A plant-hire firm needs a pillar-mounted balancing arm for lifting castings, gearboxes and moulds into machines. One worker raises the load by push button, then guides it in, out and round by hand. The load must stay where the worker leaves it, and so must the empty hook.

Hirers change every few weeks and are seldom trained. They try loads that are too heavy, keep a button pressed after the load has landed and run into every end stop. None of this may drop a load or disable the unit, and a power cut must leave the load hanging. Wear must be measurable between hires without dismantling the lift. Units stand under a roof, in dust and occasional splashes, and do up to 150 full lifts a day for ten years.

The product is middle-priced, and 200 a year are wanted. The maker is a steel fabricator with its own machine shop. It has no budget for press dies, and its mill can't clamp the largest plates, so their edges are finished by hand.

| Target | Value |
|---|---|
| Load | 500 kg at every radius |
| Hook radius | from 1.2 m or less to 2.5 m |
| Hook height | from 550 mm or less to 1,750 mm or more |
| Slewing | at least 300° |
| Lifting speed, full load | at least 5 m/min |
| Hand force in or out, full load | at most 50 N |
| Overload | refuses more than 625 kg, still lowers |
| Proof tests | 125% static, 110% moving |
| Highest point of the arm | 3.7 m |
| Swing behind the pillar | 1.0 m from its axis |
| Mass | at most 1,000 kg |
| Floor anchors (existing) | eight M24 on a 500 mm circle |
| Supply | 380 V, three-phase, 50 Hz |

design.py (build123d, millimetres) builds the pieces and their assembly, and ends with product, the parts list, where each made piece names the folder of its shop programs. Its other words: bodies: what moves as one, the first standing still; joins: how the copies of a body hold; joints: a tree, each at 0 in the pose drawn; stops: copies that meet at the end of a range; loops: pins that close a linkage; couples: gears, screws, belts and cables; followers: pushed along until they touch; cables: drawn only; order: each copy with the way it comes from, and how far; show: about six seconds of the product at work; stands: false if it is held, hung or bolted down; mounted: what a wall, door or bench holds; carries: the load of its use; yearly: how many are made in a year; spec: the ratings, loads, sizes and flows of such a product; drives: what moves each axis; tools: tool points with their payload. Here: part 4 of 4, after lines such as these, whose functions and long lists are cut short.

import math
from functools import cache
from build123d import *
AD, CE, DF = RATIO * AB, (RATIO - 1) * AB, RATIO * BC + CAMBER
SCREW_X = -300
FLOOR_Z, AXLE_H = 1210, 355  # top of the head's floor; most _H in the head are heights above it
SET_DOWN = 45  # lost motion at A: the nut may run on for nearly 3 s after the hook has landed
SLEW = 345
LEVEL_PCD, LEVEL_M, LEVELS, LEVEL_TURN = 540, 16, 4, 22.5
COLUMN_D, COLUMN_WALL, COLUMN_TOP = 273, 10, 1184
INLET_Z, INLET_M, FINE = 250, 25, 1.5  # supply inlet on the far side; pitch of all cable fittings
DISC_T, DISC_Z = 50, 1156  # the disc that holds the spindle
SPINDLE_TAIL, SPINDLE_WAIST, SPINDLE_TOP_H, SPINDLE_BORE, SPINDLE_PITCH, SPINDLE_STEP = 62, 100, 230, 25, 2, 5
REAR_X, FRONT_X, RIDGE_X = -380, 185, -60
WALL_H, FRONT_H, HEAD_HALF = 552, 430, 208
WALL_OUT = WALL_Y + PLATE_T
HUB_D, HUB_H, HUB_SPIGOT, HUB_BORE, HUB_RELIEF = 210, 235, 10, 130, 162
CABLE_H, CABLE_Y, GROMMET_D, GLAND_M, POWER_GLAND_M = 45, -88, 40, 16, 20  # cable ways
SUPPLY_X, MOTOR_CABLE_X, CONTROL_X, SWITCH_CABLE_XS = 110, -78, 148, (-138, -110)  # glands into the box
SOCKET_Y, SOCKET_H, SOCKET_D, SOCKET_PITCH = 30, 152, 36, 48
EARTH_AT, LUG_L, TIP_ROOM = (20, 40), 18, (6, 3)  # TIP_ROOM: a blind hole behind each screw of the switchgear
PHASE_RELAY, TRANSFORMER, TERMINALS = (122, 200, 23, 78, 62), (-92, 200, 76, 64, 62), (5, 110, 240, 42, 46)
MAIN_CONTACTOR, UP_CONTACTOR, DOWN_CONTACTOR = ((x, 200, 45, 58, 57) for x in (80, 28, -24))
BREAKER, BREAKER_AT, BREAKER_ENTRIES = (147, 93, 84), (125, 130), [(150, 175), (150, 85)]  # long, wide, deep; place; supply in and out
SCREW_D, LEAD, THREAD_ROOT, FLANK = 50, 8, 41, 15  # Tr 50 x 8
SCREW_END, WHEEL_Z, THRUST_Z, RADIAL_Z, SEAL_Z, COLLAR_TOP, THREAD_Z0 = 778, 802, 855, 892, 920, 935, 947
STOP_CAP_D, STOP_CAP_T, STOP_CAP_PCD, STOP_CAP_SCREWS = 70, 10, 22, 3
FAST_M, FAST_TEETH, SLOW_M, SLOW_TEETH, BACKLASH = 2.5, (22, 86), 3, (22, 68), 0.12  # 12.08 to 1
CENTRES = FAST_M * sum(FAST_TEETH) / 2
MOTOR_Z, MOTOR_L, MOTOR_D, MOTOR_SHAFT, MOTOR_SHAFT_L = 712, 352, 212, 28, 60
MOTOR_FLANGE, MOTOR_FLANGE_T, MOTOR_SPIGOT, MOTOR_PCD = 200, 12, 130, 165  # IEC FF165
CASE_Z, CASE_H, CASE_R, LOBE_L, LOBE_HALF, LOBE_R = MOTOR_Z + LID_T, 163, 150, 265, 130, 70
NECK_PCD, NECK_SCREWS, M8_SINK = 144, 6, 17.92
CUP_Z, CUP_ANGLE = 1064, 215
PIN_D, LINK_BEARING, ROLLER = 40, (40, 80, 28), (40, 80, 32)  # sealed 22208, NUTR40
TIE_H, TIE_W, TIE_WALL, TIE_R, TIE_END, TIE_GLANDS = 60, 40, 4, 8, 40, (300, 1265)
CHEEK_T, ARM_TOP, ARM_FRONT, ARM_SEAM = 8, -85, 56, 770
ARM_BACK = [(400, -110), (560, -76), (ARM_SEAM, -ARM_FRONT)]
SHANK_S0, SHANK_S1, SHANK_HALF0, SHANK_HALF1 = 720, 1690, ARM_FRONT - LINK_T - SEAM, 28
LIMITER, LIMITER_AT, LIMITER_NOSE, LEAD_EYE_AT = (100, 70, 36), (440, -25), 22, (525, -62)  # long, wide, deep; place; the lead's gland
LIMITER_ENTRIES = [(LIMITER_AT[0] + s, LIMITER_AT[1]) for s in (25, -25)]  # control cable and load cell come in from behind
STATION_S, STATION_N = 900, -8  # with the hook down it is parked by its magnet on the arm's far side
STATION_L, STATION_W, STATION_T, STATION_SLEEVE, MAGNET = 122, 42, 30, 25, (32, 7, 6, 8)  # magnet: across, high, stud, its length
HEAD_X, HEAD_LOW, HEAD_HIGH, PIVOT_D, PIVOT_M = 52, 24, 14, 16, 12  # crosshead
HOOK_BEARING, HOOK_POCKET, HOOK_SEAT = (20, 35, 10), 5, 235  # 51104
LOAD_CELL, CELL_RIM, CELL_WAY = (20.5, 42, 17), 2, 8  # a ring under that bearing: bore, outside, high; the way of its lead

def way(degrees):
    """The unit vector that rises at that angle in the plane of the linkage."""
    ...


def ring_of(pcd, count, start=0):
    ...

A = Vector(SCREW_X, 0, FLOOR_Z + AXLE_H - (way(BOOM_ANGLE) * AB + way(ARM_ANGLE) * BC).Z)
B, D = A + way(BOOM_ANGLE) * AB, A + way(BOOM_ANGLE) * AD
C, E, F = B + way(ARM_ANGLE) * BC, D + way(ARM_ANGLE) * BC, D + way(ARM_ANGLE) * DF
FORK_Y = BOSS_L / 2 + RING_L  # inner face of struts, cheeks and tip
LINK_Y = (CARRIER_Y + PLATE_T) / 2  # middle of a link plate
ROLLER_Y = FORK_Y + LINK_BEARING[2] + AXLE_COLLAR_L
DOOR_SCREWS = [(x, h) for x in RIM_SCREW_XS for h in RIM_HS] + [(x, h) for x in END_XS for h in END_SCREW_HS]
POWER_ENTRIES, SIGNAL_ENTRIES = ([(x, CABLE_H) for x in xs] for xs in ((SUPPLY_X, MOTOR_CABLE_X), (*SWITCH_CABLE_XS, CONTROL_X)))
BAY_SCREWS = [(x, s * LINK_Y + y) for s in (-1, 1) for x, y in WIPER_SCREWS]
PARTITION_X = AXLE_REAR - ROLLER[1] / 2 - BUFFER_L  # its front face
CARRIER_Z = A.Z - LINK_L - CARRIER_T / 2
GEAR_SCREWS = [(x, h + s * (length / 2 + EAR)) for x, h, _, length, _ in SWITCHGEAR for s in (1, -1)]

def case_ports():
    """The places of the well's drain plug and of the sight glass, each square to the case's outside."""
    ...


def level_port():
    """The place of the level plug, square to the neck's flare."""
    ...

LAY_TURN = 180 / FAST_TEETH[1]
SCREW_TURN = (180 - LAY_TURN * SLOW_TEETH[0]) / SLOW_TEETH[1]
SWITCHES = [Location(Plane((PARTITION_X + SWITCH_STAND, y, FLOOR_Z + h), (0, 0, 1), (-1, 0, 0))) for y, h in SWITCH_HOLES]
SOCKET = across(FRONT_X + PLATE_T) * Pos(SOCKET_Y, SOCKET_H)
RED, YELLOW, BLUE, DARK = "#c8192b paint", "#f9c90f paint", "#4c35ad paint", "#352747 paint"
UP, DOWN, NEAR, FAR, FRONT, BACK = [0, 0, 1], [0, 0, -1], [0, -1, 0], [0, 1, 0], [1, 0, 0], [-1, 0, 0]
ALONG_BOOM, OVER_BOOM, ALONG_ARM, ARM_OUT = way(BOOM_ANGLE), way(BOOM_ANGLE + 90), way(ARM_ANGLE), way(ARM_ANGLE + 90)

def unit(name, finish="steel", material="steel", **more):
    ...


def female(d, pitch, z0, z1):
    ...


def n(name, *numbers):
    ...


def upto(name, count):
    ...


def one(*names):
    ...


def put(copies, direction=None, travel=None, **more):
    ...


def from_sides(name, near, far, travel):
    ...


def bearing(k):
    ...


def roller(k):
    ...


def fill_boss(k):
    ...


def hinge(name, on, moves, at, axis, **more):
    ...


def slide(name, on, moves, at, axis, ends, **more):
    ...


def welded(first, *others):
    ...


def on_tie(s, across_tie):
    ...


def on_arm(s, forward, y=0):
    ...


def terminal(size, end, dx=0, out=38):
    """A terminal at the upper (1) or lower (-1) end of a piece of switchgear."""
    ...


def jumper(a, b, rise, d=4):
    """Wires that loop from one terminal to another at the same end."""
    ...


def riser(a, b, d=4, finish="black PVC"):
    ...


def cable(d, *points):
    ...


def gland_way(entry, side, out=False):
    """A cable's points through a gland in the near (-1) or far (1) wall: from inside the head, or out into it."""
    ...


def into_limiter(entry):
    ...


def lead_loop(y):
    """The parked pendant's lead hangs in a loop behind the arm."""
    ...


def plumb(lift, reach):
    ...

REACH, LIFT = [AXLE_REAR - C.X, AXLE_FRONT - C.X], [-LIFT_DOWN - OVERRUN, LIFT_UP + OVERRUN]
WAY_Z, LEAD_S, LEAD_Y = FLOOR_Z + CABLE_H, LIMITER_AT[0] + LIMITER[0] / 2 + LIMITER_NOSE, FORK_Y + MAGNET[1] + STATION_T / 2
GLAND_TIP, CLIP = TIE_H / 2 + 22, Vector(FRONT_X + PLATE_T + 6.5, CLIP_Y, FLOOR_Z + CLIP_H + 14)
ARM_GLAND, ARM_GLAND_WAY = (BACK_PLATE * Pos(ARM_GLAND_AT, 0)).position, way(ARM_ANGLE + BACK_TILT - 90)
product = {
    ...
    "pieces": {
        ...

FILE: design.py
        "Switch nut": {"bought": "ISO4035 M12x1"},
        "Earth screw": {"bought": "ISO4762 M6x12"},
        "Earth lock washer": unit("serrated lock washer DIN 6798 A 6.4", "zinc steel"),
        "Earth lug": unit("ring cable lug DIN 46234, 6 x 2.5", "zinc steel", "copper"),
        "Switchgear screw": {"bought": "ISO4762 M4x8"},
        "Socket screw": {"bought": "ISO4762 M4x12"},
        "Clip screw": {"bought": "ISO7380 M5x10", "finish": "blackened steel"},
        "Drive screw": {"bought": "ISO4762 M12x40"},
        "Neck screw": {"bought": "ISO10642 M8x30"},
        "Lid screw": {"bought": "ISO4762 M8x40", "finish": "blackened steel"},
        "Lid dowel": {"bought": "ISO2338 8x28"},
        "Motor washer": {"bought": "ISO7089 M10", "finish": "blackened steel"},
        "Motor bolt": {"bought": "ISO4017 M10x25", "finish": "blackened steel"},
        "Stop cap screw": {"bought": "ISO10642 M8x25"},
        "Nut screw": {"bought": "ISO4762 M8x25"},
        "Link screw": {"bought": "ISO7380 M8x25"},
        "Trip screw": {"bought": "ISO4762 M4x12"},
        "Cap screw": {"bought": "ISO10642 M10x25", "finish": YELLOW},
        "Axle bolt": {"bought": "ISO4017 M16x30", "finish": "blackened steel"},
        "Lever washer": {"bought": "ISO7089 M16", "finish": YELLOW},
        "Lever bolt": {"bought": "ISO4017 M16x40", "finish": "blackened steel"},
        "Weight washer": {"bought": "ISO7089 M20", "finish": BLUE},
        "Weight bolt": {"bought": "ISO4017 M20x160", "finish": "blackened steel"},
        "Weight nut": {"bought": "ISO7040 M20"},
        "Hook nut": unit("castle nut DIN 935, M20", threads=[female(20, 2.5, 0, 22)]),
        "Split pin": unit("split pin DIN 94, 4x36", "zinc steel", set=True),
    },
    "bodies": {
        "frame": one("Foot", "Column", "Column disc", "Spindle", "Stop block", "Supply inlet", "Lower slew cone", "Upper slew cone", "Slew locknut")
        + upto("Levelling screw", LEVELS),
        "head": one("Head floor", "Hub", "Deck", "Near wall", "Far wall", "Rear wall", "Partition", "Front wall", "Bay roof", "Hub cap", "Lower slew cup", "Upper slew cup",
                    "Slew seal", "Oiling plug", "Near cover", "Far cover", "Panel door", "Door gasket", "Panel", "Earth screw", "Earth lock washer", "Earth lug", "Breaker",
                    "Phase relay", "Transformer", "Terminal strip", "Hub grommet", "Control socket", "Control plug",
                    "Cable clip", "Clip screw", "Neck", "Oil cup", "Breather", "Sight glass", "Gear case", "Gear lid", "Bearing sleeve", "Motor", "Motor ring",
                    "Thrust cup", "Screw bearing outer", "Screw seal")
        + n("Stop block", 2) + n("Gland", 6, 7, 8) + [copy for name, count in (
            ("Hub cap screw", 4), ("Rail", 2), ("Rail screw", 8), ("Rail pin", 4), ("Guide", 2), ("Guide washer", 8), ("Guide bolt", 8), ("Buffer", 4),
            ("Rail shim", 2), ("Guide shim", 2), ("Guide pin", 4), ("Box rim", 2), ("Box end", 2), ("Door screw", len(DOOR_SCREWS)), ("Breaker screw", 4),
            ("Wiper", 2), ("Wiper plate", 2), ("Wiper screw", len(BAY_SCREWS)), ("Motor cable gland", 3), ("Supply gland", 3), ("Sleeve ring", 2),
            ("Standoff", 8), ("Cover screw", 8), ("Panel screw", 4), ("Contactor", 3), ("Switchgear screw", len(GEAR_SCREWS)),
            ("Socket screw", 4), ("Limit switch", 2), ("Switch nut", 2), ("Drive screw", 6), ("Neck screw", NECK_SCREWS), ("Lid screw", 8), ("Lid dowel", 2),
            ("Oil plug", 2), ("Motor washer", 4), ("Motor bolt", 4), ("Lay bearing outer", 2), ("Neck plug", 2)) for copy in upto(name, count)],
        "rotor": one("Motor rotor", "Motor key", "Motor pinion"),
        "layshaft": one("Layshaft", "Lay wheel", "Lay key", "Slip hub", "Slip nut") + upto("Slip lining", 2) + upto("Lay bearing inner", 2),
        "screw": one("Lift screw", "Screw wheel", "Screw key", "Screw locknut", "Locknut pin", "Thrust cone", "Screw bearing inner", "Stop cap")
        + n("Spacer ring", 11) + upto("Stop cap screw", STOP_CAP_SCREWS),
        "carriage": one("Lift nut", "Safety nut", "Nut carrier") + upto("Nut screw", 4) + upto("Link screw", 8) + upto("Trip screw", 4)
        + [copy for name in ("Nut pin", "Link plate", "Trip block") for copy in upto(name, 2)],
        "root": one("Root shaft", "Bearing spacer") + [copy for name in ("Roller inner", "Link bearing inner", "Spacer ring", "Spacer collar") for copy in upto(name, 2)],
        "axle": one("Axle") + n("Roller inner", 3, 4) + n("Link bearing inner", 7, 8, 11, 12) + n("Bearing spacer", 4) + n("Spacer ring", 7, 8)
        + upto("Axle collar", 2) + upto("Axle sleeve", 2) + upto("Axle washer", 2) + upto("Axle bolt", 2),
        "boom": one("Boom top", "Boom bottom") + upto("Boom side", 2) + upto("Link boss", 3) + upto("Link bearing outer", 6),
        "struts": one("Strut pin") + upto("Strut", 2) + upto("Strut cap", 2) + upto("Cap screw", 2) + n("Link bearing inner", 3, 4) + n("Bearing spacer", 2)
        + n("Spacer ring", 3, 4) + n("Link bearing outer", 11, 12),
        "tie": one("Tie") + n("Link boss", 4, 5) + n("Link bearing outer", 7, 8, 9, 10) + [copy for name in (
            "Cross bar", "Lever", "Lever bush", "Lever washer", "Lever bolt", "Counterweight", "Weight bolt", "Weight nut", "Gland") for copy in upto(name, 2)]
        + upto("Weight washer", 4),
        "arm": one("Arm cheek", "Far cheek", "Arm front", "Arm back", "Tip", "Load limiter", "Lead eye", "Button station", "Station magnet")
        + upto("Shank side", 2) + upto("Shank face", 2) + upto("Limiter screw", 4)
        + upto("Arm pin", 2) + upto("Pin cap", 4) + n("Cap screw", 3, 4, 5, 6) + n("Link bearing inner", 5, 6, 9, 10) + n("Bearing spacer", 3, 5)
        + n("Spacer ring", 5, 6, 9, 10) + n("Gland", 3, 4, 5),
        "crosshead": one("Crosshead", "Load cell", "Hook housing washer") + upto("Pivot screw", 2),
        "hook": one("Hook", "Hook nut", "Split pin", "Hook shaft washer"),
        **{f"roller {k}": n("Roller tyre", k) for k in (1, 2, 3, 4)},
        "upper plunger": n("Switch plunger", 1),
        "lower plunger": n("Switch plunger", 2),
    },
    # Welds are MAG fillet or corner welds. Screws in the drive, on the pins and at the hook's pivot are set with threadlocker.
    # The bay and the switchgear's box are welded tight all round.
    # Gear case and neck hold oil: their joints and the neck's screws are closed with sealant, and the screw's seal has its lip up, toward the neck's oil.
    # The screw's upper bearing stands over the gear oil and is packed with grease. Its top end is free: the nut alone steadies it.
    "joins": [
        *welded("Column-1", "Foot-1", "Column disc-1"), *welded("Column disc-1", "Spindle-1", "Stop block-1"),
        *welded("Head floor-1", "Stop block-2", *one("Hub", "Near wall", "Far wall", "Rear wall", "Partition", "Front wall")), *welded("Deck-1", "Hub-1"),
        *[join for wall in one("Near wall", "Far wall") for join in welded(wall, *one("Deck", "Rear wall", "Partition", "Front wall"))],
        *welded("Bay roof-1", *one("Near wall", "Far wall", "Rear wall", "Partition")), *welded("Near wall-1", *upto("Box rim", 2), *upto("Box end", 2)),
        *[join for end in upto("Box end", 2) for join in welded(end, *upto("Box rim", 2))],
        *[join for side in upto("Boom side", 2) for join in welded(side, "Boom top-1", "Boom bottom-1", *upto("Link boss", 3))],
        *[join for flange in one("Boom top", "Boom bottom") for join in welded(flange, *n("Link boss", 1, 3))],
        *welded("Tie-1", *n("Link boss", 4, 5), *upto("Cross bar", 2)),
        *[join for cheek in one("Arm cheek", "Far cheek") for join in welded(cheek, "Arm front-1", "Arm back-1")],
        *welded("Arm front-1", "Shank face-1"),
        *welded("Shank side-1", "Arm cheek-1", "Tip-1", *upto("Shank face", 2)), *welded("Shank side-2", "Far cheek-1", "Tip-1", *upto("Shank face", 2)),
        # The pinion is pressed on warm, at 150 C at most, with the shaft's tail on an anvil; bearings go into warmed housings.
        # Both slew cones slide onto the spindle; its locknut sets their preload.
        *[[a, b, "press"] for a, b in (
            ("Lower slew cup-1", "Hub-1"), ("Upper slew cup-1", "Hub-1"), ("Slew seal-1", "Hub-1"),
            ("Screw seal-1", "Bearing sleeve-1"), ("Screw bearing outer-1", "Bearing sleeve-1"), ("Screw bearing inner-1", "Lift screw-1"),
            ("Thrust cone-1", "Lift screw-1"), ("Thrust cup-1", "Bearing sleeve-1"), ("Motor pinion-1", "Motor rotor-1"),
            ("Lay bearing inner-1", "Layshaft-1"), ("Lay bearing inner-2", "Layshaft-1"), ("Lay bearing outer-2", "Gear case-1"),
            ("Nut pin-1", "Nut carrier-1"), ("Nut pin-2", "Nut carrier-1"), ("Lid dowel-1", "Gear lid-1"), ("Lid dowel-2", "Gear lid-1"),
            ("Lever bush-1", "Lever-1"), ("Lever bush-2", "Lever-2"), ("Link bearing outer-11", "Strut-1"), ("Link bearing outer-12", "Strut-2"),
            ("Oiling plug-1", "Near wall-1"), ("Hub grommet-1", "Hub cap-1"))],
        ["Door gasket-1", "Panel door-1", "glue"],  # closed-cell EPDM foam, self-adhesive
        ["Control plug-1", "Control socket-1", "press"],  # it is pushed in and held by its threaded coupling ring
        ["Station magnet-1", "Shank side-2", "magnet"],  # the pendant is only parked here: for work it is held in the hand or hangs on its lead
        *[[f"Link bearing outer-{k}", f"Link boss-{(k + 1) // 2}", "press"] for k in range(1, 11)],
        *[[f"{name} pin-{k}", f"{name}-{(k + 1) // 2}", "press"] for name in ("Rail", "Guide") for k in range(1, 5)],
    ],
    "joints": [
        hinge("slew", "frame", "head", [0, 0, FLOOR_Z], UP, range=[-SLEW / 2, SLEW / 2], holds_by="hand"),
        slide("lift", "head", "carriage", A, UP, LIFT),
        {**slide("set-down", "carriage", "root", A, UP, [-SET_DOWN, 0], holds_by="load"), "type": "turn-slide", "about": FAR},
        {**slide("reach", "head", "axle", C, FRONT, REACH, holds_by="hand"), "type": "turn-slide", "about": FAR},
        hinge("boom", "root", "boom", A, FAR),
        hinge("strut", "boom", "struts", B, FAR),
        hinge("elbow", "boom", "arm", D, FAR),
        hinge("tie", "axle", "tie", C, FAR),
        hinge("hook swing", "arm", "crosshead", F, FAR, range=[-20, 72], holds_by="load"),
        hinge("hook swivel", "crosshead", "hook", F, UP),
        hinge("screw", "head", "screw", [SCREW_X, 0, THRUST_Z], UP),
        hinge("layshaft", "head", "layshaft", [SCREW_X - CENTRES, 0, CASE_Z], UP),
        hinge("motor", "head", "rotor", [SCREW_X, 0, MOTOR_Z], UP),
        *[hinge(f"roller {k}", body, f"roller {k}", at + Vector(0, side * (ROLLER_Y + ROLLER[2] / 2), 0), FAR)
          for k, body, at, side in ((1, "root", A, -1), (2, "root", A, 1), (3, "axle", C, -1), (4, "axle", C, 1))],
        *[slide(name, "head", name, place.position, FRONT, [0, 6]) for name, place in zip(("upper plunger", "lower plunger"), SWITCHES)],
    ],
    "loops": [{"between": ["struts", "axle"], "at": C, "axis": FAR}, {"between": ["tie", "arm"], "at": E, "axis": FAR}],
    "stops": [
        *[{"joint": "slew", "at": s * SLEW / 2, "between": upto("Stop block", 2)} for s in (1, -1)],
        {"joint": "lift", "at": LIFT[0], "between": one("Nut carrier", "Neck")},
        {"joint": "lift", "at": LIFT[1], "between": one("Safety nut", "Stop cap")},
        *[{"joint": "set-down.slide", "at": end, "between": one("Root shaft", "Link plate")} for end in (-SET_DOWN, 0)],
        {"joint": "reach.slide", "at": REACH[0], "between": ["Roller tyre-3", "Buffer-3"]},
        {"joint": "reach.slide", "at": REACH[1], "between": ["Axle sleeve-1", "Buffer-1"]},
    ],
    "couples": [
        {"follows": "screw", "drive": "lift", "ratio": -360 / LEAD, "between": one("Lift screw", "Lift nut")},
        {"follows": "layshaft", "drive": "screw", "ratio": -SLOW_TEETH[1] / SLOW_TEETH[0], "between": one("Layshaft", "Screw wheel")},
        {"follows": "motor", "drive": "layshaft", "ratio": -FAST_TEETH[1] / FAST_TEETH[0], "between": one("Motor pinion", "Lay wheel")},
        *[{"follows": f"roller {k + 2}", "drive": "reach.slide", "between": [f"Roller tyre-{k + 2}", f"Rail-{k}"], "friction": True} for k in (1, 2)],
    ],
    "followers": [{"joint": name, "between": [f"Switch plunger-{k}", f"Trip block-{k}"], "toward": -1} for k, name in ((1, "upper plunger"), (2, "lower plunger"))]
    + [{"joint": "set-down.slide", "between": one("Root shaft", "Link plate"), "toward": 1}],  # the links' own weight holds it up with 230 N
    # Oiled, the screw takes 3.67 N m a kN; 500 kg asks 29.4 kN, or 36 N m at the layshaft. The hook moves 5.6 m/min.
    # Overload is weighed at the hook, whatever the screw's friction: the load limiter stops the lift at 590 kg, and is set on the crane with a test weight.
    # The slip hub is set on the bench, and only backs up limiter and limit switches. It passes 55 N m, just under the motor's rated 14.8 N m x 3.91 x 0.975:
    # 165 N m at the screw, or 45 kN either way at a friction of 0.10 and 67 kN at 0.05. The screw locks itself, so a slipping hub drops nothing.
    "drives": [{"joint": "lift", "by": one("Motor", "Motor rotor"), "rated": 45000, "peak": 45000, "speed": 15.7, "brake": True}],
    "tools": [{"on": "Hook-1", "at": F - Vector(0, 0, HOOK_SEAT), "payload_kg": 500}],
    "carries": [{"on": ["Hook-1"], "newtons": 4905}],
    # Rails: 380 V three-phase, 5 A (30 A at start), from the inlet; 36 V, 1.4 A, from the transformer.
    # Supply, 4 x 2.5 mm2: inlet, column, spindle, breaker, terminal strip, main contactor; its earth core goes on to the earth screw and the motor.
    # The breaker guards the motor against overload, and its mushroom is a second stop button that cuts everything. Pulling the plug from the inlet isolates the crane.
    # The inlet's shell earths the column; panel, covers and door are earthed through their screws, which bear on bare metal. The arm carries 36 V only.
    # Motor and its brake rectifier, 4 x 1.5 mm2: up or down contactor, terminal strip, terminal box. The brake closes without current.
    # Buttons and limiter, 5 x 0.75 mm2: terminal strip, socket, plug, tie, elbow loop, arm, load limiter, lead, pendant. Stop button and phase relay drop the main contactor.
    # Load cell, 4 x 0.25 mm2, screened: crosshead, shank, load limiter, whose contact lies in series with the up button.
    # Limit switches, 2 x 0.75 mm2 each: to the terminal strip, in series with the coil of the up or the down contactor.
    "cables": [
        cable(11, ("frame", [0, COLUMN_D / 2 - 14, INLET_Z], NEAR), ("frame", [0, 0, INLET_Z + 130], UP), ("frame", [0, 0, DISC_Z - SPINDLE_TAIL], UP),
              ("head", [0, 0, FLOOR_Z + HUB_H + 10], UP), ("head", [40, 0, FLOOR_Z + HUB_H + 50], FRONT), ("head", [105, 0, FLOOR_Z + HUB_H + 50], FRONT),
              ("head", [BREAKER_ENTRIES[0][0], 15, FLOOR_Z + HUB_H], DOWN), *gland_way(BREAKER_ENTRIES[0], 1)),
        cable(11, *gland_way(BREAKER_ENTRIES[1], 1, out=True), ("head", [135, 0, WAY_Z + 20], [-0.3, -1, -0.3]), *gland_way(POWER_ENTRIES[0], -1),
              ("head", terminal(TERMINALS, -1, 95, 42), UP)),
        cable(11, ("head", terminal(TERMINALS, -1, -75, 42), DOWN), *gland_way(POWER_ENTRIES[1], -1, out=True), ("head", [MOTOR_CABLE_X - 36, -62, WAY_Z], BACK),
              ("head", [PARTITION_X + 26, CABLE_Y, WAY_Z], BACK), ("head", [REAR_X - 26, CABLE_Y, WAY_Z], BACK),
              ("head", [-452, -60, 1185], DOWN), ("head", [-418, -20, 1050], DOWN), ("head", [-455, -24, 965], [-1, 0, -0.8]), ("head", [-540, -10, 914], [-1, 0, -0.2]),
              ("head", [-582, 0, 870], DOWN), ("head", [-578, -5, 725], DOWN), ("head", [-535, -18, 645], [0.7, 0, -0.7]),
              ("head", [SCREW_X - 194, -20, MOTOR_Z - 90], FRONT)),
        cable(6, ("head", SWITCHES[0].position + Vector(25, 0, 0), FRONT), ("head", [-152, -LINK_Y, FLOOR_Z + 120], DOWN),
              *gland_way(SIGNAL_ENTRIES[0], -1), ("head", terminal(TERMINALS, -1, -114, 30), UP)),
        cable(6, ("head", SWITCHES[1].position + Vector(25, 0, 0), FRONT), ("head", [-152, 55, FLOOR_Z + 172], [0, -0.4, -1]), ("head", [-140, -20, FLOOR_Z + 95], [0.3, -1, -0.6]),
              *gland_way(SIGNAL_ENTRIES[1], -1), ("head", terminal(TERMINALS, -1, -99, 30), UP)),
        cable(8, ("head", terminal(TERMINALS, -1, 114, 38), DOWN), *gland_way(SIGNAL_ENTRIES[2], -1, out=True), ("head", [CONTROL_X, -55, FLOOR_Z + 100], [0, 0.4, 1]),
              ("head", [CONTROL_X - 2, 0, FLOOR_Z + SOCKET_H], FAR), ("head", [FRONT_X - 10, SOCKET_Y, FLOOR_Z + SOCKET_H], FRONT)),
        cable(8, ("head", SOCKET.position + Vector(52, 0, 0), FRONT), ("head", [276, 0, 1364], [0, -1, 0.2]), ("head", [222, -45, 1435], [-0.4, 0, 1]),
              ("head", CLIP + Vector(0, -8, 0), FAR), ("head", CLIP + Vector(0, 8, 0), FAR), ("head", [255, 85, 1465], [1, 0.5, -0.2]),
              ("head", [345, 70, 1390], [0.2, -0.6, -1]), ("head", [320, -15, 1385], [-0.6, -0.8, 0.5]), ("head", [258, -65, 1490], [-0.1, 0.1, 1]),
              ("tie", on_tie(TIE_GLANDS[0], -GLAND_TIP), OVER_BOOM), ("tie", on_tie(TIE_GLANDS[0], -TIE_H / 2 + 8), OVER_BOOM),
              ("tie", on_tie(TIE_GLANDS[0] + 28, 11), ALONG_BOOM), ("tie", on_tie(TIE_GLANDS[1] - 28, 11), ALONG_BOOM),
              ("tie", on_tie(TIE_GLANDS[1], -TIE_H / 2 + 8), -OVER_BOOM), ("tie", on_tie(TIE_GLANDS[1], -GLAND_TIP), -OVER_BOOM),
              ("tie", [1095, 0, 2030], [-0.45, 0, -1]), ("arm", [1035, 0, 1890], DOWN), ("arm", [1110, 0, 1808], FRONT),
              ("arm", ARM_GLAND + ARM_GLAND_WAY * 22, -ARM_GLAND_WAY), ("arm", ARM_GLAND - ARM_GLAND_WAY * 12, -ARM_GLAND_WAY),
              ("arm", on_arm(ARM_BACK[1][0], LIMITER_AT[1]), -ALONG_ARM), *into_limiter(LIMITER_ENTRIES[0])),
        cable(4, ("crosshead", F - Vector(LOAD_CELL[1] / 2, 0, 0), BACK), ("crosshead", F - Vector(HEAD_X / 2 + 4, 0, 0), BACK), ("arm", on_arm(DF - 25, -42), -ALONG_ARM),
              ("arm", on_arm(SHANK_S1, -12), -ALONG_ARM + ARM_OUT / 2), ("arm", on_arm(SHANK_S1 - 80, 0), -ALONG_ARM), ("arm", on_arm(SHANK_S0, 10), -ALONG_ARM),
              ("arm", on_arm(LIMITER_AT[0] + 60, 5, -10), -ALONG_ARM), *into_limiter(LIMITER_ENTRIES[1])),
        cable(8, ("arm", on_arm(LEAD_S, LIMITER_AT[1], FORK_Y + CHEEK_T + LIMITER[2] / 2), ALONG_ARM), *lead_loop(LEAD_Y),
              ("arm", on_arm(STATION_S + STATION_L / 2 + STATION_SLEEVE, STATION_N, LEAD_Y), -ALONG_ARM)),
        {**cable(2, ("arm", on_arm(*LEAD_EYE_AT, FORK_Y + CHEEK_T + 17), ALONG_ARM), *lead_loop(LEAD_Y + 5.5),
                 ("arm", on_arm(STATION_S + STATION_L / 2, STATION_N, LEAD_Y + 12), -ALONG_ARM)), "finish": "zinc steel"},
        riser(terminal(TERMINALS, 1, 63), terminal(MAIN_CONTACTOR, -1, -12)),
        riser(terminal(TERMINALS, 1, 113), terminal(PHASE_RELAY, -1, -4), 3),
        jumper(terminal(PHASE_RELAY, 1), terminal(MAIN_CONTACTOR, 1, 12), 18, 3),
        jumper(terminal(MAIN_CONTACTOR, 1, -8), terminal(UP_CONTACTOR, 1, 8), 18),
        jumper(terminal(UP_CONTACTOR, 1, -8), terminal(DOWN_CONTACTOR, 1, 8), 18),
        jumper(terminal(UP_CONTACTOR, -1, -12), terminal(DOWN_CONTACTOR, -1, 4), -18),
        riser(terminal(TERMINALS, 1, -41), terminal(DOWN_CONTACTOR, -1, -12)),
        *[riser(terminal(TERMINALS, 1, dx - 97, 22), terminal(TRANSFORMER, -1, dx, 22), 3) for dx in (-14, 24)],
        *[riser(terminal(TERMINALS, 1, size[0] + 10, 14), terminal(size, -1, 15, 14), 3, "red PVC") for size in (MAIN_CONTACTOR, UP_CONTACTOR, DOWN_CONTACTOR)],
        riser(Vector(EARTH_AT[0], -WALL_OUT - 4, FLOOR_Z + EARTH_AT[1] + LUG_L), terminal(TERMINALS, -1, 15, 10), 4, "green PVC"),
    ],
    "order": [
        put(one("Foot")), put(one("Column"), UP, 50),
        {"group": "spindle", "steps": [put(one("Spindle")), put(one("Column disc"), DOWN, 70), put(n("Stop block", 1), UP, 30)]},
        put(["@spindle"], UP, 110), put(upto("Levelling screw", LEVELS), UP, 30), put(one("Supply inlet"), FAR, 20),
        {"group": "screw", "steps": [
            put(one("Lift screw")), put(one("Screw bearing inner", "Screw bearing outer"), DOWN, 140), put(one("Bearing sleeve"), DOWN, 210),
            put(one("Screw seal"), UP, 460), put(n("Sleeve ring", 1), DOWN, 195), put(n("Sleeve ring", 2), DOWN, 145), put(n("Spacer ring", 11), DOWN, 110),
            put(one("Thrust cone", "Thrust cup"), DOWN, 110), put(one("Screw key"), way(0).rotate(Axis.Z, SCREW_TURN), 10)]},
        {"group": "slip hub", "steps": [
            put(one("Slip hub")), put(n("Slip lining", 1), UP, 55), put(one("Lay wheel"), UP, 60), put(n("Slip lining", 2), UP, 40), put(one("Slip nut"), UP, 35)]},
        {"group": "layshaft", "steps": [
            put(one("Layshaft")), put(one("Lay key"), way(0).rotate(Axis.Z, LAY_TURN), 10), put(["@slip hub"], DOWN, 80),
            put(n("Lay bearing inner", 1) + n("Lay bearing outer", 1), DOWN, 20), put(n("Lay bearing inner", 2) + n("Lay bearing outer", 2), UP, 20)]},
        {"group": "lid", "steps": [put(one("Gear lid")), put(upto("Lid dowel", 2), UP, 25), put(n("Oil plug", 2), DOWN, 15)]},
        {"group": "motor", "steps": [put(one("Motor", "Motor rotor")), put(one("Motor key"), FRONT, 10), put(one("Motor pinion"), UP, 40)]},
        {"group": "carriage", "steps": [
            put(one("Nut carrier")), *from_sides("Nut pin", [1], [2], 25), put(one("Lift nut"), UP, 110), put(upto("Nut screw", 4), UP, 30), put(one("Safety nut"), UP, 15),
            *from_sides("Link plate", [1], [2], 20), *from_sides("Link screw", [1, 3, 5, 7], [2, 4, 6, 8], 30),
            put(n("Trip block", 1), FRONT, 10), put(upto("Trip screw", 2), FRONT, 20)]},
        {"group": "drive", "steps": [
            put(one("Gear case")), put(["@screw"], UP, 210), put(one("Screw wheel"), DOWN, 130), put(one("Screw locknut"), DOWN, 70),
            put(one("Locknut pin"), way(0).rotate(Axis.Z, SCREW_TURN - 90), 65), put(["@layshaft"], DOWN, 140),
            put(["@lid"], DOWN, 30), put(upto("Lid screw", 8), DOWN, 45), put(one("Oil plug", "Breather"), UP, 15), put(one("Neck"), UP, 410),
            put(upto("Neck screw", NECK_SCREWS), UP, 240), put(one("Oil cup"), way(0).rotate(Axis.Z, CUP_ANGLE), 15),
            *[put([copy], Plane(place).z_dir, 15) for copy, place in zip([*upto("Neck plug", 2), "Sight glass-1"], [level_port(), *case_ports()])],
            put(["@carriage"], UP, 176, lead=LEAD, at=[SCREW_X, 0, CARRIER_Z]), put(one("Stop cap"), UP, 20), put(upto("Stop cap screw", STOP_CAP_SCREWS), UP, 30)]},
        {"group": "head", "steps": [
            put(one("Head floor")), put(one("Hub"), UP, 20), put(n("Stop block", 2), DOWN, 30), put(one("Deck"), UP, 120), put(one("Near wall"), NEAR, 30),
            put(one("Far wall"), FAR, 30), put(one("Partition"), UP, 560), put(one("Rear wall"), BACK, 30), put(one("Front wall"), FRONT, 30),
            put(one("Bay roof"), UP, 380), put(upto("Box rim", 2), NEAR, 70), put(upto("Box end", 2), NEAR, 70),
            put(one("Lower slew cone", "Lower slew cup"), DOWN, 70), put(one("Slew seal"), DOWN, 30),
            put(["@drive"], DOWN, 560), put(upto("Drive screw", 6), UP, 45)]},

        put(["@head"], UP, 290), put(one("Upper slew cone", "Upper slew cup"), UP, 65), put(one("Slew locknut"), UP, 35), put(one("Hub cap"), UP, 20),
        put(upto("Hub cap screw", 4), UP, 25), put(one("Hub grommet"), UP, 15),
        put(one("Motor ring"), DOWN, 10), put(["@motor"], DOWN, 65),
        *[put(n(name, k), path=[[0, 0, -down], [x, y, 0]]) for name, down in (("Motor washer", 3), ("Motor bolt", 26))
          for k, (x, y) in enumerate(ring_of(MOTOR_PCD, 4, 45), 1)],
        put(upto("Wiper", 2), UP, 360), put(upto("Wiper plate", 2), UP, 360), put(upto("Wiper screw", len(BAY_SCREWS)), UP, 15),
        put(n("Trip block", 2), FRONT, 10), put(n("Trip screw", 3, 4), FRONT, 20),
        put(n("Motor cable gland", 1), BACK, 14), put(n("Motor cable gland", 2), FRONT, 14), put(one("Oiling plug"), NEAR, 15),
        *[put([copy], path=[[0, inward, 0], [aside, 0, 0], [0, 0, WALL_H]]) for copy, inward, aside in (
            ("Motor cable gland-3", 11, -90), ("Gland-7", 11, -58), ("Gland-6", 11, -30), ("Supply gland-1", 11, 45), ("Gland-8", 11, 5),
            ("Supply gland-3", -11, 5), ("Supply gland-2", -11, 5))],
        *[{"group": f"switch {k}", "steps": [put(n("Limit switch", k) + n("Switch plunger", k)), put(n("Switch nut", k), BACK, 55)]} for k in (1, 2)],
        put(["@switch 1"], FRONT, 48), put(["@switch 2"], FRONT, 48),
        put(upto("Rail shim", 2), UP, 290), put(upto("Rail", 2), UP, 290), *from_sides("Rail pin", [1, 2], [3, 4], 45), *from_sides("Rail screw", [1, 2, 3, 4], [5, 6, 7, 8], 35),
        put(n("Buffer", 1, 2), BACK, 12), put(n("Buffer", 3, 4), FRONT, 12),
        put(n("Guide shim", 1), UP, 360), put(n("Guide", 1), UP, 360), put(n("Guide pin", 1, 2), NEAR, 35),
        put(upto("Guide washer", 4), NEAR, 10), put(upto("Guide bolt", 4), NEAR, 35),
        {"group": "near strut", "steps": [put(n("Strut", 1)), put(bearing(11), FAR, 25)]},
        {"group": "far strut", "steps": [put(n("Strut", 2)), put(bearing(12), NEAR, 25)]},
        {"group": "boom", "steps": [
            put(n("Boom side", 2)), put(one("Boom bottom"), NEAR, 20), put(one("Boom top"), NEAR, 20), put(n("Boom side", 1), NEAR, 20),
            put(upto("Link boss", 3), NEAR, 75), *fill_boss(1), *fill_boss(2), *fill_boss(3), put(one("Strut pin"), NEAR, 110),
            *from_sides("Spacer ring", [3], [4], 40), put(["@near strut"], NEAR, 35), put(["@far strut"], FAR, 35),
            *from_sides("Strut cap", [1], [2], 10), *from_sides("Cap screw", [1], [2], 30)]},
        put(["@boom"], UP, 280), put(n("Spacer collar", 1, 2), BACK, 120), put(roller(1), UP, 110), put(n("Spacer ring", 1), UP, 100),
        put(n("Spacer ring", 2), UP, 100), put(roller(2), UP, 110), put(one("Root shaft"), FAR, 245),
        put(n("Guide shim", 2), UP, 360), put(n("Guide", 2), UP, 360), put(n("Guide pin", 3, 4), FAR, 35),
        put(n("Guide washer", 5, 6, 7, 8), FAR, 10), put(n("Guide bolt", 5, 6, 7, 8), FAR, 35),
        {"group": "tie", "steps": [
            put(one("Tie")), put(n("Link boss", 4, 5), NEAR, 65), *from_sides("Cross bar", [1], [2], 20), *fill_boss(4), *fill_boss(5), put(n("Gland", 1, 2), -OVER_BOOM, 12)]},
        put(["@tie"], ALONG_BOOM, 300), put(n("Spacer ring", 7, 8), ALONG_BOOM, 100), *from_sides("Axle collar", [1], [2], 14),
        put(roller(3), UP, 240), put(roller(4), UP, 240), put(one("Axle"), NEAR, 470), *from_sides("Axle sleeve", [1], [2], 125),
        {"group": "panel", "steps": [
            put(one("Panel")), put(one("Phase relay", "Transformer", "Terminal strip") + upto("Contactor", 3), NEAR, 20),
            put(upto("Switchgear screw", len(GEAR_SCREWS)), NEAR, 15)]},
        put(["@panel"], NEAR, 75), put(one("Earth lock washer"), NEAR, 10), put(one("Earth lug"), NEAR, 10),
        put(upto("Panel screw", 4) + one("Earth screw"), NEAR, 15), *from_sides("Standoff", [1, 2, 3, 4], [5, 6, 7, 8], 15),
        {"group": "door", "steps": [put(one("Panel door")), put(one("Door gasket"), FAR, 10)]}, put(["@door"], NEAR, 10), put(upto("Door screw", len(DOOR_SCREWS)), NEAR, 20),
        put(one("Breaker"), FAR, 20), put(upto("Breaker screw", 4), FAR, 15),
        put(one("Control socket"), FRONT, 25), put(upto("Socket screw", 4), FRONT, 15), put(one("Control plug"), FRONT, 15),
        put(one("Cable clip"), FRONT, 10), put(one("Clip screw"), FRONT, 15),
        put(one("Near cover"), NEAR, 100), put(one("Far cover"), FAR, 125), *from_sides("Cover screw", [1, 2, 3, 4], [5, 6, 7, 8], 15),
        {"group": "near lever", "steps": [put(n("Lever", 1)), put(n("Lever bush", 1), NEAR, 15)]},
        {"group": "far lever", "steps": [put(n("Lever", 2)), put(n("Lever bush", 2), FAR, 15)]},
        put(["@near lever"], NEAR, 20), put(["@far lever"], FAR, 20), *from_sides("Axle washer", [1], [2], 10), *from_sides("Axle bolt", [1], [2], 35),
        *from_sides("Lever washer", [1], [2], 10), *from_sides("Lever bolt", [1], [2], 45),
        {"group": "arm", "steps": [
            put(n("Shank side", 2)), put(upto("Shank face", 2), NEAR, 20), put(n("Shank side", 1), NEAR, 20), put(one("Tip"), ARM_OUT, 90),
            put(one("Arm cheek"), NEAR, 20), put(one("Far cheek"), FAR, 20), put(one("Arm front"), ARM_OUT, 20), put(one("Arm back"), -ARM_OUT, 20),
            put(n("Gland", 3), ARM_GLAND_WAY, 12), put(n("Gland", 4, 5), NEAR, 12), put(one("Load limiter"), FAR, 20), put(upto("Limiter screw", 4) + one("Lead eye"), FAR, 15)]},
        put(["@arm"], ARM_OUT, 200), put(n("Spacer ring", 5, 6, 9, 10), -ARM_OUT, 160), put(upto("Arm pin", 2), NEAR, 100),
        *from_sides("Pin cap", [1, 3], [2, 4], 10), *from_sides("Cap screw", [3, 5], [4, 6], 30),
        {"group": "hook", "steps": [
            put(one("Crosshead")), put(one("Load cell"), UP, 25), put(one("Hook shaft washer", "Hook housing washer"), UP, 15), put(one("Hook"), DOWN, 75), put(one("Hook nut"), UP, 30),
            put(one("Split pin"), NEAR, 40)]},
        put(["@hook"], DOWN, 110), *from_sides("Pivot screw", [1], [2], 25),
        *from_sides("Counterweight", [1], [2], 20), *from_sides("Weight washer", [1], [2], 10), *from_sides("Weight bolt", [1], [2], 155),
        *from_sides("Weight washer", [4], [3], 40), *from_sides("Weight nut", [2], [1], 40),
        {"group": "pendant", "steps": [put(one("Button station")), put(one("Station magnet"), NEAR, 12)]}, put(["@pendant"], FAR, 10),
    ],
    "show": [
        {"move": {**plumb(-120, 0), "slew": 0}, "seconds": 1},
        {"move": {**plumb(-220, 30), "slew": 20}, "seconds": 1},
        {"move": {**plumb(-220, 135), "slew": 60, "hook swivel": 90}, "seconds": 1.5},
        {"move": {**plumb(-20, 135), "slew": 60}, "seconds": 1.5},
        {"move": {**plumb(0, 0), "slew": 0, "hook swivel": 0}, "seconds": 1.5},
    ],
    "stands": False,
    "mounted": ["Foot-1"],
    "spec": {"grams": 850000, "volts": 380, "watts": 2200, "mates": [["Foot-1", "PCD 500"]],
             "loads": [{"on": "Hook-1", "newtons": 4905, "way": DOWN, "at": F - Vector(0, 0, HOOK_SEAT)}]},
}
